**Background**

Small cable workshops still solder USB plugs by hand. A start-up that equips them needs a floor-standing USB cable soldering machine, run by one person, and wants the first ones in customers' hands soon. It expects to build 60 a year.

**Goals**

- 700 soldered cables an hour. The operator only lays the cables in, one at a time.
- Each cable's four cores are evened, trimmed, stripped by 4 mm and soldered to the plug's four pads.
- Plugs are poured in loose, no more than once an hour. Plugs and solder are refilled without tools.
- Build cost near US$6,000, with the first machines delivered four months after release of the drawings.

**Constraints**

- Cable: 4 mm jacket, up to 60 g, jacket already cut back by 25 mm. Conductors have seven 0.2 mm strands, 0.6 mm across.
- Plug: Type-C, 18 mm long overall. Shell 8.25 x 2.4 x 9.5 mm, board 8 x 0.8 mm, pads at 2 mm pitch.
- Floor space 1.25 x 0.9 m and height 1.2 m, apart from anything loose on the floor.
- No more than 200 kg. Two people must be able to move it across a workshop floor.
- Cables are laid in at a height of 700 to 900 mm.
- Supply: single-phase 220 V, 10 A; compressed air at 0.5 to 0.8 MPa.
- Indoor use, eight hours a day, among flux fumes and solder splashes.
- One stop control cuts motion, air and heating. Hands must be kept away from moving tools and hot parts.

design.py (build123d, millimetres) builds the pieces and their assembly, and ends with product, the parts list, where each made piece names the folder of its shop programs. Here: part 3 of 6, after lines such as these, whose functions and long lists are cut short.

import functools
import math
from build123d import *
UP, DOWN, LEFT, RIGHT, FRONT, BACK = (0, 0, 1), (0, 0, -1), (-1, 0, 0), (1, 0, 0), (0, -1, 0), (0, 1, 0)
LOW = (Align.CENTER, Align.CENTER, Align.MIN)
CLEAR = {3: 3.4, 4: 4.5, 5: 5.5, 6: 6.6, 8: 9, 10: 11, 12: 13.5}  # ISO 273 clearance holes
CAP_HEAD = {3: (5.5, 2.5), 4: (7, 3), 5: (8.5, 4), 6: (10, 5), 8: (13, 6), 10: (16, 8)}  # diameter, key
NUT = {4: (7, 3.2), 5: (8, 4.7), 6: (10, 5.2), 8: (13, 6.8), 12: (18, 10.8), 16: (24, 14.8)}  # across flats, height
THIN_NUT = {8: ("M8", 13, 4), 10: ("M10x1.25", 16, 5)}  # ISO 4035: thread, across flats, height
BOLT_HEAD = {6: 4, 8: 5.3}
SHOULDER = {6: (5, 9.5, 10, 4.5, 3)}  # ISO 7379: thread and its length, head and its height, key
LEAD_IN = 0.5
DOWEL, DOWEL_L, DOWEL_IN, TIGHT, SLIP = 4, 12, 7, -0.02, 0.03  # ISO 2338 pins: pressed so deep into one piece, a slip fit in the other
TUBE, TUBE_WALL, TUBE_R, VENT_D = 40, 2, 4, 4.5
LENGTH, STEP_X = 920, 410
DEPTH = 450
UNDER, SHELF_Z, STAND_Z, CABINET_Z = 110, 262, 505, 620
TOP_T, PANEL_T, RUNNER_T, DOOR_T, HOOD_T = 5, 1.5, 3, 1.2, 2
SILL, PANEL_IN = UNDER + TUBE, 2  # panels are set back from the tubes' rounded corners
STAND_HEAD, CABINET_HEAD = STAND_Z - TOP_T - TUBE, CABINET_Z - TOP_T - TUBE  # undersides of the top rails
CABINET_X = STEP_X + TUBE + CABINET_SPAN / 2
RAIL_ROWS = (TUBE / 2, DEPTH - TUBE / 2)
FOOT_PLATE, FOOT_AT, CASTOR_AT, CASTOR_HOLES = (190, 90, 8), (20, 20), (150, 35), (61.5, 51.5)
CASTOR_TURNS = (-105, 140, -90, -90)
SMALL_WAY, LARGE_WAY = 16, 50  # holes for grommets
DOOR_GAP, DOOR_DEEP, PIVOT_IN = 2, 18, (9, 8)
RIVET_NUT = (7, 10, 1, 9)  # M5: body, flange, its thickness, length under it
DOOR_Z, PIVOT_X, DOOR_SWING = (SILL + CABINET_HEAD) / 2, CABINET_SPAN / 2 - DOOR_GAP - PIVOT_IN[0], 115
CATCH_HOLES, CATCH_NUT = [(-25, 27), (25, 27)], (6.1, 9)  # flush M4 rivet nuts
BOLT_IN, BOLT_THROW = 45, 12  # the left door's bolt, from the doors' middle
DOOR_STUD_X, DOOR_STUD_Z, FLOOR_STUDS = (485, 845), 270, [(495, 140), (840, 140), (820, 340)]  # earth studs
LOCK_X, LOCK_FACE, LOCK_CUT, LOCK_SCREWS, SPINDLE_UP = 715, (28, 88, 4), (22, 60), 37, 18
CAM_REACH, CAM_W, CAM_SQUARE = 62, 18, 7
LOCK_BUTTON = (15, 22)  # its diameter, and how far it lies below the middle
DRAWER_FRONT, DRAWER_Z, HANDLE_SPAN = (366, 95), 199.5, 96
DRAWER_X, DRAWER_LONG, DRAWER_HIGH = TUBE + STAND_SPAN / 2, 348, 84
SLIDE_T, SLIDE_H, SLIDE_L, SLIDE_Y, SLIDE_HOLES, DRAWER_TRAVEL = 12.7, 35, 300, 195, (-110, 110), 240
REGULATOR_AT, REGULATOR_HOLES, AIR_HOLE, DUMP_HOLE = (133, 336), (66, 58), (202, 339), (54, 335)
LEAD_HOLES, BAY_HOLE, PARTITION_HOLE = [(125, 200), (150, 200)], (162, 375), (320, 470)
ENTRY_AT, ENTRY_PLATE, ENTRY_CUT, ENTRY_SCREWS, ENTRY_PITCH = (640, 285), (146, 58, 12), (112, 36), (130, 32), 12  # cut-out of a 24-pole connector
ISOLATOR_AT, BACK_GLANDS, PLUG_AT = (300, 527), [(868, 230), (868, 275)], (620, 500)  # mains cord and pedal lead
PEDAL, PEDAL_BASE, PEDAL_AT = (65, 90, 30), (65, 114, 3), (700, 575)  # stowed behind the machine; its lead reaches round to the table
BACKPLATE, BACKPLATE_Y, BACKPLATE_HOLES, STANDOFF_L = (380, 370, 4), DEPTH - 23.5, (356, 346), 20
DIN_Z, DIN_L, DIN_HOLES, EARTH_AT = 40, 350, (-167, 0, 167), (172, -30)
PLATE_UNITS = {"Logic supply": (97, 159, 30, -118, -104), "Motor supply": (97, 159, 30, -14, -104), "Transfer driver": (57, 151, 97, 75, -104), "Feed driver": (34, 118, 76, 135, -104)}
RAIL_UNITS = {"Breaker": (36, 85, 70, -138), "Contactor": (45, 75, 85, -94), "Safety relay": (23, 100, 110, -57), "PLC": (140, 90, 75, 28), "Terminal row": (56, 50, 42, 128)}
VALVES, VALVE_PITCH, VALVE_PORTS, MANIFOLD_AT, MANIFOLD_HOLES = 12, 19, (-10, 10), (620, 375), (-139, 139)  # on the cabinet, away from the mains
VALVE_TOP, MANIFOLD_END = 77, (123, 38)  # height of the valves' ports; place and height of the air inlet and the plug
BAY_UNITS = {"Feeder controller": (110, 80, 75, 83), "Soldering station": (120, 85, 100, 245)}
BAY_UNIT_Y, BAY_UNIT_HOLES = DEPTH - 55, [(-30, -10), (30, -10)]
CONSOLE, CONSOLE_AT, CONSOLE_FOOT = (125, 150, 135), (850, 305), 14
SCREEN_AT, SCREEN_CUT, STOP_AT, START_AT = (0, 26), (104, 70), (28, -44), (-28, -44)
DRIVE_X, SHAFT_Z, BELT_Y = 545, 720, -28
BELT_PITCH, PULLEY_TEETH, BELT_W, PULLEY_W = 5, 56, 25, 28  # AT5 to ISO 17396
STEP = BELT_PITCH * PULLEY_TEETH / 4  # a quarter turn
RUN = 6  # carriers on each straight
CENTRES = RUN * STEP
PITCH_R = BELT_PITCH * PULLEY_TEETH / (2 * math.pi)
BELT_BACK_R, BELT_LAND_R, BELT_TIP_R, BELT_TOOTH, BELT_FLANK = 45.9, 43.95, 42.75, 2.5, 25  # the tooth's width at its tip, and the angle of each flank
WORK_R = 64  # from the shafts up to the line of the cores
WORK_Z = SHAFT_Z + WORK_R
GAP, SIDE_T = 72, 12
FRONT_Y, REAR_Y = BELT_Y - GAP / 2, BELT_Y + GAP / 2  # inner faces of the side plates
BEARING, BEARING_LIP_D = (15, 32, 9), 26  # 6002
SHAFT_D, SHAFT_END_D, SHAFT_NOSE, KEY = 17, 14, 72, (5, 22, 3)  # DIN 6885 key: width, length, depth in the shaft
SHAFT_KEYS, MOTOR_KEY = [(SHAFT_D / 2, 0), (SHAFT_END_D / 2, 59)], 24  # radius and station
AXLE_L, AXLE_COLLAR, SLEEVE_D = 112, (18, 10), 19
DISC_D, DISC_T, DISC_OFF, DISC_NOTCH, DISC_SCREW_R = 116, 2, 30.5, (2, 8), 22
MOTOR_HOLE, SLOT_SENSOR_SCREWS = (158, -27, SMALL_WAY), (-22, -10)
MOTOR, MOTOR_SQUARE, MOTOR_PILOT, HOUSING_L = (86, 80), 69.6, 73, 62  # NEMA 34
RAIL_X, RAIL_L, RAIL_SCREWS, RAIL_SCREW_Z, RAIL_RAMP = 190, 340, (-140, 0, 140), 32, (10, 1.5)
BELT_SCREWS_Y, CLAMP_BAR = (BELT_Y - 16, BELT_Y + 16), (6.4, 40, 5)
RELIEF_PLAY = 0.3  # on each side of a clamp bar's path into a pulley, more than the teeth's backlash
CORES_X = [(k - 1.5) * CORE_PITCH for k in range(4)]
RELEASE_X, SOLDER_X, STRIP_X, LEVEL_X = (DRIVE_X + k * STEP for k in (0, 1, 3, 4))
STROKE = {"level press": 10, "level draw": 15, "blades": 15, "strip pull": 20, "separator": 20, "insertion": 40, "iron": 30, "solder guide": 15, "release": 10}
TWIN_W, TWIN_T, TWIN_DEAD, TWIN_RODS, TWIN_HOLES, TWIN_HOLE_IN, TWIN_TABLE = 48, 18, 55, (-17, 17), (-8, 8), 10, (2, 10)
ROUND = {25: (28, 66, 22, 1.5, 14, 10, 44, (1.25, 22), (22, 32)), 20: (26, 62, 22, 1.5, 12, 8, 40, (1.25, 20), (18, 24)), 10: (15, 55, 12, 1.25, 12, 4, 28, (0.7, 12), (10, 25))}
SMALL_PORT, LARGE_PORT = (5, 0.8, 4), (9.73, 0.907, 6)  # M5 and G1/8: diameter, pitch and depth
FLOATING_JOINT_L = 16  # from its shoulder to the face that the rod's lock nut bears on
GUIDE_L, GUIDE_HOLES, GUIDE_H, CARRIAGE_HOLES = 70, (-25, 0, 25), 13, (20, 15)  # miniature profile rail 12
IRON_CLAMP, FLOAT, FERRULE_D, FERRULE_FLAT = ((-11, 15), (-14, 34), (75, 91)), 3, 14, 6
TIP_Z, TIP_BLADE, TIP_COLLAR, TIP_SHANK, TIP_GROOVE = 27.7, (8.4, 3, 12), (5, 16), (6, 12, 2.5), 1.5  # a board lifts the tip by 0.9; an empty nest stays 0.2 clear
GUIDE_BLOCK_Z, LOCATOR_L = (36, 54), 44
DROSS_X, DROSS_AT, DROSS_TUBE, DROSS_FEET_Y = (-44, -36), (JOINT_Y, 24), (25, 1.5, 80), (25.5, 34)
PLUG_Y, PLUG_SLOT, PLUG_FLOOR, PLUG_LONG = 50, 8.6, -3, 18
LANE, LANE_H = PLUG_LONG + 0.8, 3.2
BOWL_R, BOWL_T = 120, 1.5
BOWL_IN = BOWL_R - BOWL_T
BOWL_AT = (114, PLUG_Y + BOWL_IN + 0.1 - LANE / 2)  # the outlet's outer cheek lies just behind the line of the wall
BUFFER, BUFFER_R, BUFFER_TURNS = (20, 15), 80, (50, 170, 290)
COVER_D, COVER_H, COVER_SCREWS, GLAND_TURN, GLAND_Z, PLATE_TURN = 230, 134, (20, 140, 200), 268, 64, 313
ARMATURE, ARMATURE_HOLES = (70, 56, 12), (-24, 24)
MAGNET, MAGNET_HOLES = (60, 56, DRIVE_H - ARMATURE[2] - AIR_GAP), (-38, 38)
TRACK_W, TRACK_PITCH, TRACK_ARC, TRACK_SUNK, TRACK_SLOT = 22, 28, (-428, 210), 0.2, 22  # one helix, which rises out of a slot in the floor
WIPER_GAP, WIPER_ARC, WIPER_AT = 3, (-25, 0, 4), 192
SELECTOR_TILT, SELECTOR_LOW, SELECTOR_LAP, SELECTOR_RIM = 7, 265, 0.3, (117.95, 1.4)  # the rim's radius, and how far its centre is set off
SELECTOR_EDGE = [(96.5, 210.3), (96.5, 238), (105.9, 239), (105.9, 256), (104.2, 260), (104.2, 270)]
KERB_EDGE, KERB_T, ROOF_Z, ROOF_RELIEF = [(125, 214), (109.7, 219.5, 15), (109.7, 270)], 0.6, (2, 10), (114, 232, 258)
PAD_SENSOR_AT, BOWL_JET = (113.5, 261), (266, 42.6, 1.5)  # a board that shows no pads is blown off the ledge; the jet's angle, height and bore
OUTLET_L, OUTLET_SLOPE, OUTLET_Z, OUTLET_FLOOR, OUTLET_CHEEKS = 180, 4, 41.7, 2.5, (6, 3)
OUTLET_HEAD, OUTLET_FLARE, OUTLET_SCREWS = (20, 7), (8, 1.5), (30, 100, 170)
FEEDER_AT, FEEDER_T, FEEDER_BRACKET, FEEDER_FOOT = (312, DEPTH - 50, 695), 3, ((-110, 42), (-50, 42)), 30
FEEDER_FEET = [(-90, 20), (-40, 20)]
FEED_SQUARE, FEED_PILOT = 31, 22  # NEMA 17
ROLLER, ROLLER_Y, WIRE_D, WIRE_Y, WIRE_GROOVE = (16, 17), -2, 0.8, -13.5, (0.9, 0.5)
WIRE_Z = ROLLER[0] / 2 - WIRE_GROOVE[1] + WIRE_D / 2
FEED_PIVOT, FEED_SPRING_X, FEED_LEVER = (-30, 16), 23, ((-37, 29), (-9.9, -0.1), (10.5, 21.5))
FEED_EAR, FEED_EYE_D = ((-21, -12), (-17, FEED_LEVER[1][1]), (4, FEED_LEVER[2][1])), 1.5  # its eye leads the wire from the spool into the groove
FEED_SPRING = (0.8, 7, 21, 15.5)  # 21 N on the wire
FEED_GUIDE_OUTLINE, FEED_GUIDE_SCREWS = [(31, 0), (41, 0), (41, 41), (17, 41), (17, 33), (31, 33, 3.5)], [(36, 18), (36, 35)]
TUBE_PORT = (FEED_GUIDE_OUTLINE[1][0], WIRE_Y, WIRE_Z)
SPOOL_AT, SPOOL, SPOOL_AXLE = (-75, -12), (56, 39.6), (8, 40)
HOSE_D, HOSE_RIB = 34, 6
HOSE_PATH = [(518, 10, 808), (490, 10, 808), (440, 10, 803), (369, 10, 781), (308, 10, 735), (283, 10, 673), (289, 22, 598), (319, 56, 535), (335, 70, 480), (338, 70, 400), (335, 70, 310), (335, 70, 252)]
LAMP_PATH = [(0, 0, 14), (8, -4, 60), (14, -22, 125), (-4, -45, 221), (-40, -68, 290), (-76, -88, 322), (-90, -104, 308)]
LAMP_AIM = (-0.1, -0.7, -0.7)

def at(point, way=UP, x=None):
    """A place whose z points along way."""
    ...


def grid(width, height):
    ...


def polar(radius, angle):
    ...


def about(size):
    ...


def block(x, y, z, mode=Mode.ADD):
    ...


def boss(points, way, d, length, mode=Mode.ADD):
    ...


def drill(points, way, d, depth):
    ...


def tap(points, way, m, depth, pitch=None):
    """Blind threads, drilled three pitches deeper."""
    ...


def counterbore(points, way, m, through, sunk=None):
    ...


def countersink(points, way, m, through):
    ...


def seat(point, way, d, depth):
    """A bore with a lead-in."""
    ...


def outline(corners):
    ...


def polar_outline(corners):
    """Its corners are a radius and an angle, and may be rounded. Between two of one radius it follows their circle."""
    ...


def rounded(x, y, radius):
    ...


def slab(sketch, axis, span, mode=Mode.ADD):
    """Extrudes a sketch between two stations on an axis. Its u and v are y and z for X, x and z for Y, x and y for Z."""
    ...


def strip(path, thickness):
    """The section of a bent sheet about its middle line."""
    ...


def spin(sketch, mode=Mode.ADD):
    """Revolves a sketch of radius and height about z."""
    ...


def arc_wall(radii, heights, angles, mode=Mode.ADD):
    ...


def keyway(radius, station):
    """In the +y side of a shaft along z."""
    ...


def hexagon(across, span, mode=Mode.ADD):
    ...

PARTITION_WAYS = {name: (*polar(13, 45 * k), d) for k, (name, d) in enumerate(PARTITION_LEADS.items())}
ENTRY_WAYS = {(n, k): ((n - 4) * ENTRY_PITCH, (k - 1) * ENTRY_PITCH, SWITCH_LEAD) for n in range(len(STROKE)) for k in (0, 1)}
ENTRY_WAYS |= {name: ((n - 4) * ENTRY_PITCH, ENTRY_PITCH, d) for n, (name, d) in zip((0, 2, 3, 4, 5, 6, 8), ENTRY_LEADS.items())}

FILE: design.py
def make_wiper():
    """Sweeps plugs that ride on others back into the bowl."""
    outer, (start, corner, end) = BOWL_IN - 0.04, WIPER_ARC
    with BuildPart() as wiper:
        arc_wall((outer - TRACK_W, outer), (0, BOWL_T), (start, end))
        slab(outline([(0, 0), polar(outer, start), polar(outer - TRACK_W, corner)]), "Z", (0, BOWL_T), Mode.SUBTRACT)
    return wiper.part


def selector_plate(edge, z):
    """From an inner edge out to the bowl's wall, which the leaning plate meets with its top."""
    radius, off = SELECTOR_RIM
    slab(polar_outline([*edge, (BOWL_R + 10, edge[-1][1]), (BOWL_R + 10, edge[0][1])]), "Z", z)
    boss([(*polar(off - z[1] * math.tan(math.radians(SELECTOR_TILT)), SELECTOR_LOW), z[0])], UP, 2 * radius, z[1] - z[0], Mode.INTERSECT)


def make_selector():
    with BuildPart() as selector:
        selector_plate(SELECTOR_EDGE, (-BOWL_T, 0))
    return selector.part


def make_selector_kerb():
    with BuildPart() as kerb:
        selector_plate(KERB_EDGE, (0, KERB_T))
    return kerb.part


def make_selector_roof():
    """Over the ledge it is cut back, so that it holds down only a board that reaches the wall."""
    radius, *angles = ROOF_RELIEF
    with BuildPart() as roof:
        selector_plate(KERB_EDGE, ROOF_Z)
        arc_wall((radius - 10, radius), ROOF_Z, angles, Mode.SUBTRACT)
        drill([(*polar(*PAD_SENSOR_AT), ROOF_Z[1])], DOWN, 3, ROOF_Z[1])  # M3
    return roof.part


def outlet_sides():
    """The outlet is drawn about the start of its lane, on the floor."""
    return -LANE / 2 - OUTLET_CHEEKS[0], LANE / 2 + OUTLET_CHEEKS[1]


def outlet_screws(z):
    return [(x, -(LANE + OUTLET_CHEEKS[0]) / 2, z) for x in OUTLET_SCREWS]


def make_outlet_track():
    (outer, inner), (head, high), (long, flare), half, start = outlet_sides(), OUTLET_HEAD, OUTLET_FLARE, LANE / 2, 0.3
    with BuildPart() as track:
        block((start, OUTLET_L), (outer, inner), (-OUTLET_FLOOR, LANE_H))
        block((start, head), (outer, -half), (0, high))
        slab(outline([(0, -half), (OUTLET_L, -half), (OUTLET_L, half), (long, half), (0, half + flare)]), "Z", (0, high), Mode.SUBTRACT)
        drill(outlet_screws(LANE_H), DOWN, 3, LANE_H + OUTLET_FLOOR)  # M3
    return track.part


def make_outlet_cover():
    with BuildPart() as cover:
        block((OUTLET_HEAD[0] + 0.5, OUTLET_L), outlet_sides(), (LANE_H, LANE_H + BOWL_T))
        drill(outlet_screws(LANE_H), UP, CLEAR[3], BOWL_T)
    return cover.part


def make_outlet_stay():
    """Under the outlet, from the bowl's wall outward."""
    off, slope = BOWL_AT[1] - PLUG_Y - BOWL_T / 2, math.tan(math.radians(OUTLET_SLOPE))
    x0, x1, top = math.sqrt(BOWL_R**2 - off**2) + 0.02, OUTLET_L - 35, -OUTLET_FLOOR * math.hypot(1, slope)
    with BuildPart() as stay:
        slab(outline([(x0, top - x0 * slope), (x0, -38), (x1, top - x1 * slope - 6), (x1, top - x1 * slope)]), "Y", about(BOWL_T))
    return stay.part


# ---------------------------------------------------------------- Solder feeder
def make_feeder_bracket():
    x, (bottom, top) = FEEDER_BRACKET
    t = FEEDER_T
    with BuildPart() as bracket:
        slab(strip([(t / 2, top), (t / 2, bottom + t / 2, 1.5 * t), (FEEDER_FOOT, bottom + t / 2)], t), "X", x)
        drill([(0, 0, 0)], BACK, FEED_PILOT + 0.3, t)
        countersink([(u, 0, v) for u, v in grid(FEED_SQUARE, FEED_SQUARE)], BACK, 3, t)
        drill([(FEED_PIVOT[0], 0, FEED_PIVOT[1])], BACK, 5, t)  # M5
        drill([(SPOOL_AT[0], 0, SPOOL_AT[1])], BACK, CLEAR[4], t)
        drill([(u, 0, v) for u, v in FEED_GUIDE_SCREWS], BACK, CLEAR[4], t)
        drill([(u, v, bottom) for u, v in FEEDER_FEET], UP, CLEAR[4], t)
    return bracket.part


def make_feed_roller():
    d, long = ROLLER
    with BuildPart() as roller:
        Cylinder(d / 2, long, align=LOW)
        chamfer(roller.edges().filter_by(GeomType.CIRCLE), LEAD_IN)
        z, (wide, deep) = ROLLER_Y - WIRE_Y, WIRE_GROOVE
        arc_wall((d / 2 - deep, d), (z - wide / 2, z + wide / 2), (0, 360), Mode.SUBTRACT)  # for 0.8 mm wire
        drill([(0, 0, 0)], UP, 5.02, long)
        drill([(0, -d / 2, 4.5)], BACK, 4, d / 2)  # M4
    return roller.part


def make_feed_lever():
    (x, y, z), ((left, right), _, (low, _)) = FEED_LEVER, FEED_EAR
    ear = [(left, z[0], 3.5), (left, low), (right, low), (right, z[0], 3.5)]
    with BuildPart() as lever:
        slab(outline([(x[0], z[0], 2), *ear, (x[1], z[0], 2), (x[1], z[1], 2), (x[0], z[1], 2)]), "Y", y)
        block(*FEED_EAR)
        seat((left, WIRE_Y, WIRE_Z), RIGHT, FEED_EYE_D, right - left)
        drill([(FEED_PIVOT[0], y[0], FEED_PIVOT[1])], BACK, 6.03, y[1] - y[0])
        drill([(0, y[0], ROLLER[0])], BACK, 5, y[1] - y[0])  # M5
        drill([(FEED_SPRING_X, sum(y) / 2, z[1])], DOWN, FEED_SPRING[1] + 0.5, 2)
    return lever.part


def make_feed_guide():
    """Holds the solder tube's first needle, which takes up the wire just behind the rollers, and seats the lever's spring."""
    with BuildPart() as guide:
        slab(outline(FEED_GUIDE_OUTLINE), "Y", (-19, 0))
        tap([(x, 0, z) for x, z in FEED_GUIDE_SCREWS], FRONT, 4, 9)
        drill([TUBE_PORT], LEFT, 4, 10)  # M4
        drill([(FEED_SPRING_X, sum(FEED_LEVER[1]) / 2, FEED_GUIDE_OUTLINE[4][1])], UP, FEED_SPRING[1] + 0.5, 2)
    return guide.part


def make_feed_spring():
    wire, outside, _, fitted = FEED_SPRING
    with BuildPart() as spring:
        Cylinder(outside / 2, fitted, align=LOW)
        Hole(outside / 2 - wire)
    return spring.part


# ---------------------------------------------------------------- Standard parts
def standard(part, name):
    part.label = name
    return part


@functools.cache
def cap_screw(m, length):
    head, key = CAP_HEAD[m]
    with BuildPart() as screw:
        spin(outline([(0, -length), (m / 2, -length), (m / 2, 0), (head / 2, 0), (head / 2, 0.9 * m), (head / 2 - 0.1 * m, m), (0, m)]))
        hexagon(key, (0.45 * m, m), Mode.SUBTRACT)
    return standard(screw.part, f"ISO4762 M{m}x{length}")


@functools.cache
def button_screw(m, length):
    with BuildPart() as screw:
        spin(outline([(0, -length), (m / 2, -length), (m / 2, 0), (0.95 * m, 0), (0.95 * m, 0.15 * m), (0.4 * m, 0.55 * m), (0, 0.55 * m)]))
        hexagon(0.6 * m, (0.2 * m, m), Mode.SUBTRACT)
    return standard(screw.part, f"ISO7380 M{m}x{length}")


@functools.cache
def flat_screw(m, length):
    with BuildPart() as screw:
        spin(outline([(0, -length), (m / 2, -length), (m / 2, -0.62 * m), (1.12 * m, 0), (0, 0)]))
        hexagon(0.6 * m, (-0.4 * m, 0), Mode.SUBTRACT)
    return standard(screw.part, f"ISO10642 M{m}x{length}")


@functools.cache
def set_screw(m, length):
    with BuildPart() as screw:
        spin(outline([(0, -length), (0.38 * m, -length), (m / 2, 0.12 * m - length), (m / 2, 0), (0, 0)]))
        hexagon(m / 2, (-0.4 * m, 0), Mode.SUBTRACT)
    return standard(screw.part, f"ISO4026 M{m}x{length}")


@functools.cache
def hex_bolt(m, length):
    with BuildPart() as bolt:
        boss([(0, 0, 0)], DOWN, m, length)
        hexagon(NUT[m][0], (0, BOLT_HEAD[m]))
    return standard(bolt.part, f"ISO4017 M{m}x{length}")


@functools.cache
def nut(m):
    with BuildPart() as hex_nut:
        hexagon(NUT[m][0], (0, NUT[m][1]))
        Hole(m / 2)
    return standard(hex_nut.part, f"ISO4032 M{m}")


def thin_nut(m):
    thread, across, high = THIN_NUT[m]
    with BuildPart() as hex_nut:
        hexagon(across, (0, high))
        Hole(m / 2)
    return standard(hex_nut.part, f"ISO4035 {thread}")


@functools.cache
def threaded_rod(m, length):
    with BuildPart() as rod:
        boss([(0, 0, 0)], DOWN, m, length)
    return standard(rod.part, f"ROD M{m}x{length}")


def ring(bore, outside, length, name=""):
    with BuildPart() as plain:
        Cylinder(outside / 2, length, align=LOW)
        Hole(bore / 2)
    return standard(plain.part, name)


def pin(d, length, nose=0.6, name=""):
    with BuildPart() as dowel:
        spin(outline([(0, 0), (d / 2 - min(nose, d / 4), 0), (d / 2, nose), (d / 2, length), (0, length)]))
    return standard(dowel.part, name)


def dowel(d):
    """Its pressed end lies on z = 0."""
    with BuildPart() as steel:
        Cylinder(d / 2 + 0.004, DOWEL_L, align=LOW)
        chamfer(steel.edges().filter_by(GeomType.CIRCLE), d / 10)
    return standard(steel.part, f"ISO2338 {d}x{DOWEL_L}")


def make_thumb_screw():
    with BuildPart() as screw:
        spin(outline([(0, -10), (2, -10), (2, 0), (8, 0), (8, 3.5, 0.6), (0, 3.5)]))
    return screw.part


def shoulder_screw(d, length):
    """The shoulder ends on z = 0; the thread lies below it."""
    m, thread, head, high, key = SHOULDER[d]
    with BuildPart() as screw:
        spin(outline([(0, -thread), (m / 2, -thread), (m / 2, 0), (d / 2 - 0.015, 0), (d / 2 - 0.015, length), (head / 2, length), (head / 2, length + high), (0, length + high)]))
        hexagon(key, (length + 2, length + high), Mode.SUBTRACT)
    return screw.part


def make_parallel_key():
    wide, long, _ = KEY
    with BuildPart() as key:
        with BuildSketch():
            SlotOverall(long - 0.04, wide - 0.01)
        extrude(amount=wide)
    return key.part


def make_rivet_nut():
    body, flange, t, long = RIVET_NUT
    with BuildPart() as insert:
        spin(outline([(2.5, -long), (body / 2, -long), (body / 2, 0), (flange / 2, 0), (flange / 2, t), (2.5, t)]))
    return insert.part


def make_grommet(hole):
    r = hole / 2
    with BuildPart() as grommet:
        spin(outline([(r - 2.5, 2), (r - 2.5, -5), (r + 0.2, -5), (r + 0.2, 0), (r + 2.5, 0), (r + 2.5, 2, 1)]))
    return grommet.part


def make_cable_seal():
    with BuildPart() as seal:
        add(make_grommet(LARGE_WAY))
        boss([(0, 0, 2)], DOWN, LARGE_WAY - 4, 4)
        for x, y, d in PARTITION_WAYS.values():
            drill([(x, y, 2)], DOWN, d, 4)
    return seal.part


def make_entry_plate():  # membranes that no lead pierces are left whole
    long, wide, t = ENTRY_PLATE
    with BuildPart() as plate:
        slab(rounded(about(long), about(wide), 8), "Z", (0, t))
        block(*map(about, ENTRY_CUT), (0, t - 4), Mode.SUBTRACT)
        drill([(x, y, 0) for x, y in grid(*ENTRY_SCREWS)], UP, CLEAR[5], t)
        for x, y, d in ENTRY_WAYS.values():
            drill([(x, y, 0)], UP, d, t)
    return plate.part


def make_weld_stud():
    with BuildPart() as stud:
        spin(outline([(0, 0), (2.75, 0), (2.75, 0.8), (2, 0.8), (2, 8), (0, 8)]))
    return stud.part


def make_gland():
    with BuildPart() as gland:
        spin(outline([(0, -8), (6, -8), (6, 7), (8.3, 7), (8.3, 18, 3), (0, 18)]))
        hexagon(15, (0, 3.5))
        drill([(0, 0, -8)], UP, 7.2, 26)
    return gland.part


def make_gland_nut():
    with BuildPart() as lock_nut:
        hexagon(15, (0, 4))
        Hole(6)
    return lock_nut.part


# ---------------------------------------------------------------- Bought units: frame
def make_foot_stud():
    with BuildPart() as stud:
        spin(outline([(0, 14), (9, 14), (9, 27), (8, 27), (8, 135), (0, 135)]))
        hexagon(24, (27, 36))
    return stud.part


def make_foot_pad():
    with BuildPart() as pad:
        spin(outline([(0, 0), (39, 0), (39, 9, 3), (20, 26, 4), (9, 26), (9, 14), (0, 14)]))
    return pad.part


def make_castor_plate():
    with BuildPart() as plate:
        slab(rounded(about(77), about(67), 7), "Z", (-2.5, 0))
        boss([(0, 0, 0)], DOWN, 50, 9)
        drill([(x, y, 0) for x, y in grid(*CASTOR_HOLES)], DOWN, 8.4, 2.5)
    return plate.part


def make_castor_fork():
    leg = outline([(24, -9), (22, -24), (-24, -74, 8), (-42, -64, 8), (-24, -9)])
    with BuildPart() as fork:
        boss([(0, 0, -9)], DOWN, 50, 5)
        slab(leg, "Y", (16, 18.5))
        slab(leg, "Y", (-18.5, -16))
        boss([(-30, -22, -62.5)], BACK, 8, 48)
        for y in ((-23.5, -18.5), (18.5, 23.5)):  # the axle bolt's head and nut
            slab(Pos(-30, -62.5) * outline([polar(7.5, 60 * k) for k in range(6)]), "Y", y)
    return fork.part


def make_castor_brake():
    with BuildPart() as pedal:
        slab(strip([(-6, -15), (-16, -15, 4), (-26, -22, 4), (-48, -22, 8), (-62, -28, 8), (-76, -26)], 2), "Y", about(26))
    return pedal.part


def make_castor_wheel():
    with BuildPart() as wheel:
        spin(outline([(4.05, -15.8), (10, -15.8), (10, -6), (24, -6), (24, -12), (28, -12), (28, 12), (24, 12), (24, 6), (10, 6), (10, 15.8), (4.05, 15.8)]))
    return wheel.part


def make_castor_tread():
    with BuildPart() as tread:
        spin(outline([(28, -12.5), (37.5, -12.5, 6), (37.5, 12.5, 6), (28, 12.5)]))
    return tread.part


def make_slide_channel():
    with BuildPart() as outer:
        block((0, SLIDE_T - 1.5), about(SLIDE_L), about(SLIDE_H))
        block((3.5, SLIDE_T), about(SLIDE_L), about(SLIDE_H - 6), Mode.SUBTRACT)
        block((SLIDE_T - 3, SLIDE_T - 1.5), about(SLIDE_L), about(SLIDE_H))
        block((3.5, SLIDE_T), about(SLIDE_L), about(20.4), Mode.SUBTRACT)
        drill([(0, y, 0) for y in SLIDE_HOLES], RIGHT, 4, 4)
    return outer.part


def make_slide_runner():
    with BuildPart() as inner:
        block((3.7, SLIDE_T - 3.2), about(SLIDE_L), about(SLIDE_H - 6.4))
        block((3.7, SLIDE_T), about(SLIDE_L), about(20))
        drill([(SLIDE_T, y, 0) for y in SLIDE_HOLES], LEFT, 4, 8)
    return inner.part


def make_handle():
    half = HANDLE_SPAN / 2
    with BuildPart() as handle:
        with BuildLine(Plane.XZ) as bow:
            FilletPolyline((-half, 0), (-half, 16), (16 - half, 30), (half - 16, 30), (half, 16), (half, 0), radius=10)
        with BuildSketch():
            with Locations((-half, 0)):
                Circle(4.5)
        sweep(path=bow.line)
        drill([(-half, 0, 0), (half, 0, 0)], UP, 4, 9)
    return handle.part

def make_lock_body():
    wide, high, t = LOCK_FACE
    with BuildPart() as body:
        slab(rounded(about(wide), about(high), 2), "Z", (0, t))
        slab(rounded(about(LOCK_CUT[0]), about(LOCK_CUT[1]), 1.5), "Z", (-15, 0))
        slab(Pos(0, SPINDLE_UP) * rounded(about(21), (-30.5, 13.5), 3), "Z", (t - 1, t), Mode.SUBTRACT)  # the handle's recess
        drill([(0, -LOCK_BUTTON[1], t)], DOWN, LOCK_BUTTON[0], t)
        drill([(0, SPINDLE_UP, t)], DOWN, 12.1, 20)
        drill([(0, side * LOCK_SCREWS, 0) for side in (-1, 1)], UP, 4, t - 0.5)
    return body.part


def make_lock_button():
    """The push button, with its key barrel."""
    top = LOCK_FACE[2] + 1.5
    with BuildPart() as button:
        spin(outline([(0, 0), (LOCK_BUTTON[0] / 2, 0), (LOCK_BUTTON[0] / 2, top, 0.8), (5, top), (5, top - 0.5), (0, top - 0.5)]))
        block(about(1.4), about(7), (top - 3, top), Mode.SUBTRACT)
    return button.part


def make_lock_handle():
    t, back = LOCK_FACE[2], -DOOR_DEEP - 0.5
    with BuildPart() as handle:
        slab(rounded(about(18), (-29, 12), 2), "Z", (t + 0.1, t + 2.6))
        boss([(0, 0, t + 0.1)], DOWN, 12, t + 0.1 - back)
        boss([(0, 0, -15.1)], DOWN, 16, 2)
        block(about(CAM_SQUARE), about(CAM_SQUARE), (back - HOOD_T, back))
        drill([(0, 0, back - HOOD_T)], UP, 5, 10)
    return handle.part


def make_catch():
    with BuildPart() as catch:
        block(about(36), (-9, 6), (0, 14))
        block(about(60), (-6, 6), (0, 3))
        drill([(x, 0, 0) for x, _ in CATCH_HOLES], UP, CLEAR[4], 3)
    return catch.part


def make_bolt_guide():
    """Drawn about the bolt's axis, from the underside of the rail above the door."""
    with BuildPart() as guide:
        block(about(20), (DOOR_T - PIVOT_IN[1], 5), (-85, -25))
        drill([(0, 0, -85)], UP, 6.1, 60)
        block(about(4.2), (0, 5), (-62, -58 + BOLT_THROW), Mode.SUBTRACT)
    return guide.part


def make_door_bolt():
    """Drawn withdrawn."""
    with BuildPart() as bolt:
        spin(outline([(0, -85), (3, -85), (3, -6), (2, -4), (0, -4)]))
        boss([(0, 0, -60)], BACK, 4, 10)
        boss([(0, 8, -60)], BACK, 9, 6)
    return bolt.part


def make_standoff():
    with BuildPart() as standoff:
        hexagon(10, (0, STANDOFF_L))
        Hole(2.5)
    return standoff.part


# ---------------------------------------------------------------- Bought units: controls
def control_unit(wide, high, deep):
    """A vented case on z = 0 with a terminal strip at each end of its face."""
    block(about(wide), about(high), (0, deep))
    for side in (-1, 1):
        block(about(wide), sorted((side * high / 2, side * (high / 2 - 12))), (deep - 12, deep), Mode.SUBTRACT)
        count = int(wide // 10)
        drill([((k - (count - 1) / 2) * 9, side * (high / 2 - 6), deep - 12) for k in range(count)], DOWN, 4.5, 3)
    for k in range(int(high // 30)):
        block(about(wide - 12), (k * 6, k * 6 + 2.5), (deep - 1, deep), Mode.SUBTRACT)


def make_plate_unit(name):
    wide, high, deep = PLATE_UNITS[name][:3]
    with BuildPart() as unit:
        control_unit(wide, high, deep)
        block(about(16), about(high + 22), (0, 2))
        drill([(0, side * (high / 2 + 6), 0) for side in (-1, 1)], UP, CLEAR[4], 2)
    return unit.part


def make_rail_unit(name):
    wide, high, deep = RAIL_UNITS[name][:3]
    with BuildPart() as unit:
        control_unit(wide, high, deep)
        block(about(wide), about(34), (0, 4), Mode.SUBTRACT)
        block(about(wide), about(35), (3, 4), Mode.SUBTRACT)  # clips on a 35 mm top-hat rail
    return unit.part


def make_din_rail():
    hat = [(-17.5, 7), (-13, 7), (-13, 0.5), (13, 0.5), (13, 7), (17.5, 7)]
    with BuildPart() as rail:
        slab(strip(hat, 1), "X", about(DIN_L))
        drill([(x, 0, 0) for x in DIN_HOLES], UP, CLEAR[4], 1)
    return rail.part


def valve_x(k):
    return (k - (VALVES - 1) / 2) * VALVE_PITCH


def make_valve_manifold():
    end, high = MANIFOLD_END
    with BuildPart() as manifold:
        block(about(2 * MANIFOLD_HOLES[1] + 12), (-25, 25), (0, 6))
        block(about(2 * end + 18), (-25, 25), (0, 24))
        for k in range(VALVES):
            block((valve_x(k) - 9, valve_x(k) + 9), (-25, 48), (24, VALVE_TOP - 9))
            boss([(valve_x(k), y, VALVE_TOP) for y in VALVE_PORTS], DOWN, 10, 9)
        drill([(x, 0, 0) for x in MANIFOLD_HOLES], UP, CLEAR[4], 6)
        boss([(side * end, 0, high) for side in (-1, 1)], DOWN, 14, high - 24)
        boss([(side * end, 25, 12) for side in (-1, 1)], BACK, 13, 24)  # silencers
    return manifold.part


def make_regulator():
    """Filter, regulator, gauge, pressure switch and dump valve on one bracket."""
    with BuildPart() as unit:
        block(about(82), about(72), (0, 5))
        block((-41, 41), (-18, 22), (5, 48))
        boss([(-18, 22, 27)], BACK, 30, 44)
        boss([(-18, -18, 27)], FRONT, 34, 68)
        boss([(-18, 2, 48)], UP, 40, 14)
        block((12, 36), (22, 52), (14, 40))
        boss([(-41, 3, 27)], LEFT, 15, 36)
        boss([(REGULATOR_AT[0] - AIR_HOLE[0], 3, 27)], DOWN, 14, 15)  # the outlet faces the panel
        boss([(41, 3, 27)], RIGHT, 15, 16)
        drill([(x, y, 0) for x, y in grid(*REGULATOR_HOLES)], UP, 4, 5)
    return unit.part


def make_bay_unit(name):
    wide, deep, high = BAY_UNITS[name][:3]
    with BuildPart() as unit:
        slab(rounded(about(wide), about(deep), 4), "Z", (0, high))
        block((8 - wide / 2, 0), (-deep / 2, 1 - deep / 2), (high - 32, high - 10), Mode.SUBTRACT)  # display
        boss([(wide / 4, -deep / 2, high - 22)], FRONT, 18, 8)
        tap([(x, y, 0) for x, y in BAY_UNIT_HOLES], UP, 5, 8)
    return unit.part


def make_isolator_body():
    with BuildPart() as body:
        block(about(48), about(44), (-45, 0))
        tap([(side * 18, 0, 0) for side in (-1, 1)], DOWN, 4, 9)
        drill([(0, 0, 0)], DOWN, 6, 12)
    return body.part


def make_isolator_knob():
    with BuildPart() as knob:
        slab(rounded(about(48), about(48), 5), "Z", (0, 3))
        spin(outline([(0, -10), (3, -10), (3, 3), (12, 3), (12, 10), (0, 10)]))
        slab(outline([(3, -20), (22, -18, 8), (26, 0, 20), (22, 18, 8), (3, 20)]).rotate(Axis.Z, 90), "X", about(9))
        drill([(side * 18, 0, 0) for side in (-1, 1)], UP, CLEAR[4], 3)
    return knob.part


def make_earth_lug():
    with BuildPart() as lug:
        slab(rounded(about(8), (-4, 18), 3.5), "Z", (0, 0.8))
        boss([(0, 9, 2.5)], BACK, 4.5, 9)
        drill([(0, 0, 0)], UP, 4.3, 0.8)
    return lug.part


def make_mains_plug():
    """Lies on its side; the cord leaves along x."""
    with BuildPart() as plug:
        slab(outline([(0, -18, 4), (22, -18, 8), (44, -6), (44, 6), (22, 18, 8), (0, 18, 4)]), "Z", (0, 30))
        for y, z in ((-7, 10), (7, 10), (0, 22)):
            block((-19, 0), (y - 0.75, y + 0.75), (z - 3, z + 3))
    return plug.part


def make_pedal_base():
    (wide, long, high), (base_w, base_l, t) = PEDAL, PEDAL_BASE
    with BuildPart() as base:
        slab(rounded(about(base_w), about(base_l), 6), "Z", (0, t))
        block(about(wide - 7), about(long - 8), (0, high - 11))
        block(about(wide - 16), (long / 2 - 11, long / 2 - 4), (0, high - 5))
        boss([(0.5 - wide / 2, long / 2 - 7, high - 8)], RIGHT, 4, wide - 1)
        boss([(0, long / 2 - 4, 10)], BACK, 12, 12)
    return base.part


def make_pedal():
    wide, long, high = PEDAL
    with BuildPart() as pedal:
        slab(rounded(about(wide), about(long), 6), "Z", (high - 13, high))
        slab(rounded(about(wide - 5), about(long - 5), 3.5), "Z", (high - 13, high - 2.5), Mode.SUBTRACT)
        drill([(-wide / 2, long / 2 - 7, high - 8)], RIGHT, 4.05, wide)
    return pedal.part


def make_touch_screen():
    with BuildPart() as screen:
        slab(rounded(about(SCREEN_CUT[0] + 12), about(SCREEN_CUT[1] + 12), 4), "Z", (0, 5))
        slab(rounded(about(SCREEN_CUT[0]), about(SCREEN_CUT[1]), 1.5), "Z", (-30, 0))
        block(about(95), about(54), (4, 5), Mode.SUBTRACT)
    return screen.part


def make_screen_clamp():
    with BuildPart() as clamp:
        block((0, 5), about(30), (-12, 0))
    return clamp.part


def make_button(head_d, head_h):
    with BuildPart() as button:
        spin(outline([(0, -45), (11, -45), (11, 0), (14.7, 0), (14.7, 10), (9, 10), (9, head_h / 2), (head_d / 2, head_h / 2), (head_d / 2, head_h, head_h / 5), (0, head_h)]))
    return button.part


# ---------------------------------------------------------------- Bought units: transfer
def belt_point(s, r):
    """The point s along the pitch line from the top of the drive pulley, at the radius r."""
    wrap = math.pi * PITCH_R
    s %= 2 * (CENTRES + wrap)
    if s > CENTRES + wrap:
        x, z = belt_point(s - CENTRES - wrap, r)
        return CENTRES - x, -z
    angle = max(s - CENTRES, 0) / PITCH_R
    return min(s, CENTRES) + r * math.sin(angle), r * math.cos(angle)


def tooth_section(width, tip):
    """The tooth of AT5, or its groove, on the x axis with its tip at that radius."""
    high = BELT_LAND_R - BELT_TIP_R + 0.5
    root = width / 2 + high * math.tan(math.radians(BELT_FLANK))
    return outline([(tip, width / 2), (tip, -width / 2), (tip + high, -root), (tip + high, root)])


def make_belt():
    count, tooth = round(2 * CENTRES / BELT_PITCH) + PULLEY_TEETH, tooth_section(BELT_TOOTH, 0)
    ends = [[Vector(belt_point(k * BELT_PITCH, r)) for r in (BELT_TIP_R, BELT_BACK_R)] for k in range(count)]
    with BuildPart() as belt:
        with BuildSketch(Plane.XZ):
            with Locations((CENTRES / 2, 0)):
                SlotCenterToCenter(CENTRES, 2 * BELT_BACK_R)
                SlotCenterToCenter(CENTRES, 2 * BELT_LAND_R, mode=Mode.SUBTRACT)
            with Locations(*[Plane(tip, x_dir=back - tip, z_dir=UP).location for tip, back in ends]):
                add(tooth)
        extrude(amount=BELT_W / 2, both=True)
    return belt.part


def toothed_wheel():
    """Four reliefs take the carriers' clamp bars."""
    groove = tooth_section(BELT_TOOTH + 0.2, BELT_TIP_R - 0.05)
    with BuildSketch() as wheel:
        Circle(BELT_LAND_R - 0.03)
        with PolarLocations(0, PULLEY_TEETH):
            add(groove, mode=Mode.SUBTRACT)
    slab(wheel.sketch, "Z", about(PULLEY_W))
    floor, half = BELT_TIP_R - CLAMP_BAR[2], CLAMP_BAR[0] / 2 + RELIEF_PLAY
    flank = [(floor - 0.2, half - 0.1), (floor + 0.6, half + 0.8), (floor + 2.5, half + 1.6), (BELT_BACK_R, half + 1.6)]
    for k in range(4):
        slab(Rot(0, 0, 90 * k) * outline([(u, -v) for u, v in flank] + flank[::-1]), "Z", about(PULLEY_W), Mode.SUBTRACT)


def make_drive_pulley():
    with BuildPart() as pulley:
        toothed_wheel()
        Cylinder(20, 52)
        Hole(SHAFT_D / 2)
        block(about(KEY[0] + 0.02), (-SHAFT_D / 2 - 2.3, 0), about(52), Mode.SUBTRACT)
        drill([(20, 0, 20)], LEFT, 5, 20)
    return pulley.part


def make_idler_pulley():
    land = AXLE_COLLAR[1] / 2
    with BuildPart() as pulley:
        toothed_wheel()
        boss([(0, 0, -PULLEY_W / 2)], UP, 56, PULLEY_W / 2 + DISC_OFF)
        Hole(14)
        drill([(0, 0, land)], UP, BEARING[1] - 0.02, DISC_OFF)
        drill([(0, 0, -land)], DOWN, BEARING[1] - 0.02, DISC_OFF)
        tap([(*polar(DISC_SCREW_R, 120 * k), DISC_OFF) for k in range(3)], DOWN, 4, 9)
    return pulley.part


def make_transfer_motor():
    side, long = MOTOR
    h, c = side / 2, 6
    octagon = outline([(h, c - h), (h, h - c), (h - c, h), (c - h, h), (-h, h - c), (-h, c - h), (c - h, -h), (h - c, -h)])
    with BuildPart() as motor:
        slab(octagon, "Z", (-long, 0))
        for x, y in grid(MOTOR_SQUARE + 14, MOTOR_SQUARE + 14):  # room for the screw heads
            slab(Pos(x, y) * rounded(about(27), about(27), 6), "Z", (-long, -9), Mode.SUBTRACT)
        boss([(0, 0, 0)], UP, MOTOR_PILOT, 2)
        drill([(x, y, 0) for x, y in grid(MOTOR_SQUARE, MOTOR_SQUARE)], DOWN, 6.5, 9)
        drill([(0, 0, 2)], DOWN, SHAFT_END_D + 0.1, 14)
        drill([(0, 0, -12)], DOWN, 48, long - 24)
    return motor.part


def make_transfer_rotor():
    with BuildPart() as rotor:
        boss([(0, 0, 37)], DOWN, SHAFT_END_D, 50)
        boss([(0, 0, -12.1)], DOWN, 47.8, MOTOR[1] - 24.2)
        keyway(SHAFT_END_D / 2, MOTOR_KEY)
    return rotor.part


def make_coupling():
    with BuildPart() as coupling:
        spin(outline([(SHAFT_END_D / 2, 0), (17, 0), (17, 15), (15, 15), (15, 29), (17, 29), (17, 44), (SHAFT_END_D / 2, 44)]))
        drill([(11, -17, z) for z in (8, 36)], BACK, 7, 9)
        block(about(KEY[0] + 0.02), (0, SHAFT_END_D / 2 + 2.3), (0, 44), Mode.SUBTRACT)
    return coupling.part


def make_slot_sensor():
    """Its fork straddles the index disc."""
    y = -DISC_OFF - DISC_T / 2
    with BuildPart() as sensor:
        block((0, 4), (y - 4.2, -5), about(10))
        block((0, 30), (y - 4.2, y + 4.2), about(6))
        block((20, 30), (y - 1.7, y + 1.7), about(6), Mode.SUBTRACT)
        drill([(0, v, 0) for v in SLOT_SENSOR_SCREWS], RIGHT, CLEAR[3], 4)
    return sensor.part


# ---------------------------------------------------------------- Bought units: stations
def twin_length(axis):
    return TWIN_DEAD + STROKE[axis]


def twin_ports(axis):
    return [(TWIN_W / 2, -TWIN_T / 2, z) for z in (-20, 8 - twin_length(axis))]


def twin_switches(axis):
    return [(x, 3 - TWIN_T, z) for x, z in ((-14, -28), (14, 18 - twin_length(axis)))]


def make_twin_cylinder(axis):
    """Lies on y = 0; its rods come out of z = 0."""
    long, y = twin_length(axis), -TWIN_T / 2
    with BuildPart() as body:
        slab(rounded(about(TWIN_W), (-TWIN_T, 0), 1.5), "Z", (-long, 0))
        drill([(x, y, 0) for x in TWIN_RODS], DOWN, 6.1, long - 6)
        counterbore([(x, -TWIN_T, -TWIN_HOLE_IN) for x in TWIN_HOLES], BACK, 4, TWIN_T)
        drill(twin_ports(axis), LEFT, 5, 3.6)
        for x, _, _ in twin_switches(axis):
            block((x - 2, x + 2), (-TWIN_T, 3 - TWIN_T), (-long, -16), Mode.SUBTRACT)
            block((x - 2.4, x + 2.4), (2 - TWIN_T, 3 - TWIN_T), (-long, -16), Mode.SUBTRACT)
        if axis == "iron":
            drill([(0, y, 0)], DOWN, 5.1, long)
    return body.part


def make_twin_table(axis):
    long, y = twin_length(axis), -TWIN_T / 2
    with BuildPart() as table:
        slab(rounded(about(TWIN_W - 2), (1 - TWIN_T, -1), 1.5), "Z", TWIN_TABLE)
        boss([(x, y, TWIN_TABLE[0]) for x in TWIN_RODS], DOWN, 6, long - 6 + TWIN_TABLE[0])
        drill([(x, y, TWIN_TABLE[1]) for x in TWIN_HOLES], DOWN, 4, 8)
        if axis == "iron":  # a tail rod, whose nut sets the iron's depth
            boss([(0, y, TWIN_TABLE[0])], DOWN, 5, long + STROKE[axis] + 38)
            boss([(0, y, -long - STROKE[axis])], DOWN, 14, 32)
    return table.part


def round_length(bore, axis):
    return ROUND[bore][1] + STROKE[axis]


def round_ports(bore, axis):
    return [(ROUND[bore][0] / 2, 0, z) for z in (-8, 8 - round_length(bore, axis))]


def port_thread(bore):
    return LARGE_PORT if bore > 16 else SMALL_PORT


def make_round_cylinder(bore, axis):
    """The shoulder behind its threaded nose lies on z = 0."""
    barrel, _, nose, _, nose_l, rod, *_ = ROUND[bore]
    r, long = barrel / 2, round_length(bore, axis)
    with BuildPart() as body:
        spin(outline([(0, nose_l), (nose / 2, nose_l), (nose / 2, 0), (r, 0), (r, -16), (r - 0.8, -16), (r - 0.8, 16 - long), (r, 16 - long), (r, -long), (0, -long)]))
        hexagon(0.6 * barrel, (-long - 8, -long))
        Hole(rod / 2 + 0.05)
        drill(round_ports(bore, axis), LEFT, *port_thread(bore)[::2])
    return body.part


def make_round_rod(bore, axis):
    """Drawn in. The nut on its tail sets the stroke."""
    *_, rod, reach, _, (nut_d, nut_l) = ROUND[bore]
    stop = -round_length(bore, axis) - 8 - STROKE[axis]
    tail = stop - nut_l - (30 if bore == 10 else 2)
    with BuildPart() as piston:
        spin(outline([(0, reach), (rod / 2, reach), (rod / 2, stop), (nut_d / 2, stop), (nut_d / 2, stop - nut_l, 1), (rod / 2 - 0.5, stop - nut_l), (rod / 2 - 0.5, tail), (0, tail)]))
    return piston.part


def make_floating_joint(m):
    with BuildPart() as joint:
        spin(outline([(0, -9), (m / 2, -9), (m / 2, 0), (8.5, 0), (8.5, 10), (0, 10)]))
        hexagon(m + 5, (10, FLOATING_JOINT_L))
        drill([(0, 0, FLOATING_JOINT_L)], DOWN, m, m + 3)
    return joint.part


def make_flow_control(port):
    """An elbow with a needle valve; its 4 mm tube leaves along x."""
    d, _, deep = port
    with BuildPart() as elbow:
        spin(outline([(0, 0.6 - deep), (d / 2, 0.6 - deep), (d / 2, 0), (d / 2 + 2, 0), (d / 2 + 2, 14), (2, 14), (2, 17), (d / 2 + 1, 17), (d / 2 + 1, 21), (0, 21)]))
        boss([(0, 0, 9)], RIGHT, 8, 16)
    return elbow.part


def make_reed_switch():
    with BuildPart() as switch:
        block(about(4), about(18), (0, 3.5))
        block(about(4.8), about(18), (0, 1))
    return switch.part


def make_band_switch(bore):
    r = ROUND[bore][0] / 2 - 0.8
    with BuildPart() as switch:
        Cylinder(r + 0.5, 6)
        block((-r - 5, -r), about(5), about(16))
        Hole(r)
    return switch.part


def guide_section(play):
    half = [(6 + play, -play), (6 + play, 3.6), (5 + play, 4.6), (5 + play, 5.4), (6 + play, 6.4), (6 + play, 8 + play)]
    return outline(half + [(-u, v) for u, v in half[::-1]])


def make_guide_rail():
    with BuildPart() as rail:
        slab(guide_section(0), "X", about(GUIDE_L))
        drill([(x, 0, 8) for x in GUIDE_HOLES], DOWN, 3.5, 8)
        drill([(x, 0, 8) for x in GUIDE_HOLES], DOWN, 6, 4.5)
    return rail.part


def make_guide_carriage():
    with BuildPart() as carriage:
        block(about(21.7), about(27), (3, GUIDE_H))
        block(about(34.7), about(26), (3, GUIDE_H - 0.5))  # end caps with wipers
        slab(guide_section(0.05), "X", about(35), Mode.SUBTRACT)
        drill([(x, y, GUIDE_H) for y, x in grid(*CARRIAGE_HOLES)], DOWN, 3, 3.5)
    return carriage.part


def make_iron_heater():
    mouth = TIP_Z + TIP_BLADE[2] + TIP_COLLAR[1] - IRON_CLAMP[2][1]
    with BuildPart() as barrel:
        spin(outline([(0, -22), (5, -22), (5, mouth + 10), (6.5, mouth + 10), (6.5, mouth), (0, mouth)]))
        drill([(0, 0, mouth)], UP, TIP_SHANK[0], TIP_SHANK[1] + 0.5)
        drill([(0, -7, mouth + 5)], BACK, 3, 7)
    return barrel.part


def make_iron_tip():
    """Its lands stand on the board between the pads, and part the solder into one bead for each groove. The flat on its shank clocks it."""
    (wide, thin, long), (thick, high), (d, shank, flat) = TIP_BLADE, TIP_COLLAR, TIP_SHANK
    with BuildPart() as tip:
        boss([(0, 0, long + high)], UP, d - 0.04, shank)
        block(about(d), (-d, -flat), (long + high, long + high + shank), Mode.SUBTRACT)
        block(about(wide), about(thin), (0, long))
        block(about(wide), about(thick), (long, long + high))
        drill([(x, -thin / 2, 0) for x in CORES_X], BACK, TIP_GROOVE, thin)
    return tip.part


def make_iron_handle():
    """Drawn from the shoulder that lies on the clamp, which grips its cool ferrule."""
    with BuildPart() as handle:
        spin(outline([(0, -22), (FERRULE_D / 2, -22), (FERRULE_D / 2, 0), (10, 0), (10, 8), (8, 14), (8, 30), (9, 36), (9, 92), (5, 102), (3.6, 128), (0, 128)]))
        block((FERRULE_FLAT, FERRULE_D), about(FERRULE_D), (-22, 0), Mode.SUBTRACT)  # the set screw clocks the iron on this flat
    return handle.part


def make_locating_pin():
    with BuildPart() as locator:
        spin(outline([(0, 2), (3, 2), (3, 0), (2.01, 0), (2.01, -17), (1.98, -17.5), (1.98, 3 - LOCATOR_L), (1, -LOCATOR_L), (0, -LOCATOR_L)]))
    return locator.part


def make_needle():
    with BuildPart() as needle:
        spin(outline([(0.5, -30), (0.8, -30), (0.8, -14), (2, -11), (2, 5), (3, 5), (3, 8), (0.5, 8)]))
    return needle.part


def make_fibre_head(across, high):
    with BuildPart() as head:
        boss([(0, 0, -7.5)], UP, 3, 14.5)
        hexagon(across, (0, high))
    return head.part


def make_air_fitting():
    with BuildPart() as fitting:
        boss([(0, 0, -4)], UP, 5, 4)
        hexagon(9, (0, 14))
        Hole(1.2)
    return fitting.part


def make_hose():
    """Corrugated, through the points of its path; the origin is its mouth."""
    way = Edge.make_spline([Vector(p) - HOSE_PATH[0] for p in HOSE_PATH], tangents=[Vector(LEFT), Vector(DOWN)])
    count = 2 * round(way.length / HOSE_RIB)
    planes = [Plane(way @ (k / count), x_dir=Vector(BACK).cross(way % (k / count)), z_dir=way % (k / count)) for k in range(count + 1)]
    outer = [Wire.make_circle(HOSE_D / 2 - 1.8 * (k % 2 or k < 7), plane) for k, plane in enumerate(planes)]
    inner = [Wire.make_circle(DROSS_TUBE[0] / 2, plane) for plane in planes[::4] + planes[-1:] * bool(count % 4)]
    skins = [Solid.make_loft(wires, ruled=True).faces().filter_by(GeomType.PLANE, reverse=True) for wires in (outer, inner)]
    with BuildPart() as hose:
        add(Solid(Shell([*skins[0], *skins[1], Face(outer[0], [inner[0]]), Face(outer[-1], [inner[-1]])])).fix())
    return hose.part


def make_hose_clip():
    r = HOSE_D / 2 - 1.8
    with BuildPart() as clip:
        Cylinder(r + 0.8, 9)
        block(about(14), (r, r + 8), about(9))
        Hole(r)
    return clip.part


def make_lamp_neck():
    with BuildPart() as neck:
        with BuildLine() as path:
            Spline(*LAMP_PATH, tangents=[UP, LAMP_AIM])
        with BuildSketch(Plane.XY.offset(LAMP_PATH[0][2])):
            Circle(3)
        sweep(path=path.line)
        boss([(0, 0, -10)], UP, 8, 10)
        hexagon(12, (0, LAMP_PATH[0][2]))
    return neck.part


def make_lamp_head():
    with BuildPart() as head:
        spin(outline([(0, 0), (5, 0), (7, 8), (19, 22, 8), (19, 44), (16.5, 44), (16.5, 40), (0, 36)]))
    return head.part


# ---------------------------------------------------------------- Bought units: feeders
def make_buffer():
    d, high = BUFFER
    with BuildPart() as buffer:
        boss([(0, 0, 0)], UP, d, high)
        boss([(0, 0, high)], UP, 6, 10)
        drill([(0, 0, 0)], UP, 6, 7)
    return buffer.part


def make_magnet():
    long, wide, high = MAGNET
    with BuildPart() as magnet:
        block(about(long), about(wide - 20), (0, high))
        slab(rounded(about(long - 16), about(wide + 14), 8), "Z", (25, high - 8))  # potted coil
        block(about(long + 32), about(wide - 20), (0, 6))
        drill([(x, 0, 0) for x in MAGNET_HOLES], UP, CLEAR[6], 6)
    return magnet.part


def make_armature():
    long, wide, t = ARMATURE
    with BuildPart() as armature:
        slab(rounded(about(long), about(wide), 3), "Z", (-t, 0))
        drill([(x, 0, 0) for x in ARMATURE_HOLES], DOWN, 6, t)
    return armature.part


def make_rating_plate():
    r = COVER_D / 2
    with BuildPart() as plate:
        arc_wall((r, r + 0.5), about(50), about(34))
    return plate.part


def make_feed_motor():
    with BuildPart() as motor:
        slab(rounded(about(42), about(42), 4), "Z", (-40, 0))
        boss([(0, 0, 0)], UP, FEED_PILOT, 2)
        drill([(x, y, 0) for x, y in grid(FEED_SQUARE, FEED_SQUARE)], DOWN, 3, 4.5)
        drill([(0, 0, 2)], DOWN, 5.1, 8)
        drill([(0, 0, -6)], DOWN, 24, 28)
    return motor.part


def make_feed_rotor():
    with BuildPart() as rotor:
        boss([(0, 0, 24)], DOWN, 5, 31)
        boss([(0, 0, -6.1)], DOWN, 23.8, 27.8)
        block(about(5), (-3, -2), (4, 24), Mode.SUBTRACT)  # the flat
    return rotor.part


def make_spool():
    d, wide = SPOOL
    with BuildPart() as spool:
        spin(outline([(4.2, 0), (d / 2, 0), (d / 2, 2), (d / 2 - 5, 2), (d / 2 - 5, wide - 2), (d / 2, wide - 2), (d / 2, wide), (4.2, wide)]))
    return spool.part


# ---------------------------------------------------------------- The machine
PLACES, CATALOGUE = {}, {}


def fit(name, piece, *places):
    """The copies of a piece. Their places are kept for the order of assembly."""
    PLACES[name] = places
    if piece.label:
        CATALOGUE[name] = piece.label
    return [place * piece for place in places]


ORIGIN = Location()
FRAME_ROWS = [(x, y) for x in (STEP_X + TUBE / 2, LENGTH - TUBE / 2) for y in RAIL_ROWS]
BOTTOM = UNDER + TUBE / 2
FOOT_PLATES = [Pos(x, y, UNDER - FOOT_PLATE[2] / 2) * Rot(*turn) for x, y, turn in ((0, 0, (0, 0, 0)), (LENGTH, 0, (0, 180, 0)), (0, DEPTH, (180, 0, 0)), (LENGTH, DEPTH, (0, 0, 180)))]
FEET = [Pos(*tuple((plate * Pos(*FOOT_AT)).position)[:2]) for plate in FOOT_PLATES]
CASTORS = [Pos(*tuple((plate * Pos(*CASTOR_AT)).position)[:2], UNDER - FOOT_PLATE[2]) for plate in FOOT_PLATES]
FORKS = [castor * Rot(0, 0, turn) for castor, turn in zip(CASTORS, CASTOR_TURNS)]
WHEELS = [fork * at((-30, 0, -62.5), BACK) for fork in FORKS]
DOOR_RAILS = [Pos(CABINET_X, TUBE / 2, BOTTOM), Pos(CABINET_X, TUBE / 2, CABINET_HEAD + TUBE / 2) * Rot(0, 180, 0)]
RAIL_FACES = [rail * Pos(0, -TUBE / 2, TUBE / 2) for rail in DOOR_RAILS]
PIVOTS = [face * Pos(side * PIVOT_X, PIVOT_IN[1], 0) for face in RAIL_FACES for side in (-1, 1)]
BOLT = Pos(CABINET_X - BOLT_IN, PIVOT_IN[1], CABINET_HEAD)
STUDS = [at((x, DOOR_T, DOOR_STUD_Z), BACK) for x in DOOR_STUD_X] + [at((x, y, SILL - PANEL_IN), UP, LEFT) for x, y in FLOOR_STUDS]
LOCK = at((LOCK_X, 0, DOOR_Z), FRONT)
SPINDLE = LOCK * Pos(0, SPINDLE_UP, 0)
DRAWER = at((DRAWER_X, 0, DRAWER_Z), BACK)
SLIDES = [Pos(TUBE, SLIDE_Y, DRAWER_Z), Pos(STEP_X, SLIDE_Y, DRAWER_Z) * Rot(0, 0, 180)]
PANEL = at((CABINET_X, BACKPLATE_Y - BACKPLATE[2], DOOR_Z), FRONT)
REGULATOR = at((REGULATOR_AT[0], DEPTH - TUBE + PANEL_IN + PANEL_T, REGULATOR_AT[1]), BACK, LEFT)
ISOLATOR = at((LENGTH - PANEL_IN, *ISOLATOR_AT), RIGHT)
GLANDS = [at((x, DEPTH - PANEL_IN, z), BACK) for x, z in BACK_GLANDS]
SEAL = at((STEP_X + PANEL_IN, *PARTITION_HOLE), LEFT)
ENTRY, MANIFOLD = Pos(*ENTRY_AT, CABINET_Z), Pos(*MANIFOLD_AT, CABINET_Z)
FOOT_SWITCH = Pos(*PEDAL_AT) * Rot(0, 0, -90)
DESK = Pos(*CONSOLE_AT, CABINET_Z)

DRIVE = Pos(DRIVE_X, 0, SHAFT_Z)
DRIVE_AXIS, IDLER_AXIS = at((DRIVE_X, BELT_Y, SHAFT_Z), FRONT), at((DRIVE_X + CENTRES, BELT_Y, SHAFT_Z), FRONT)
MOTOR_FACE = at((DRIVE_X, FRONT_Y - SIDE_T - HOUSING_L, SHAFT_Z), BACK)
ROTOR = MOTOR_FACE * Rot(0, 0, 180)
OUTSIDES = [at((DRIVE_X, FRONT_Y - SIDE_T, SHAFT_Z), FRONT), at((DRIVE_X, REAR_Y + SIDE_T, SHAFT_Z), BACK)]  # outer faces of the side plates
RAILS = [DRIVE * Pos(RAIL_X, FRONT_Y, 0), DRIVE * Pos(RAIL_X, REAR_Y, 0) * Rot(0, 0, 180)]
# Round the loop from the top of the idler: the upper run, the drive pulley, the lower run, the idler.
LOOP = [(RUN - k, 0) for k in range(RUN)] + [(0, 0), (0, -90)] + [(k, 180) for k in range(RUN)] + [(RUN, 180), (RUN, 90)]
CARRIERS = [DRIVE * Pos(k * STEP, 0, 0) * Rot(0, turn, 0) * Pos(0, 0, WORK_R) for k, turn in LOOP]

RELEASER, SOLDERER, STRIPPER, LEVELLER = (Pos(x, 0, WORK_Z) for x in (RELEASE_X, SOLDER_X, STRIP_X, LEVEL_X))
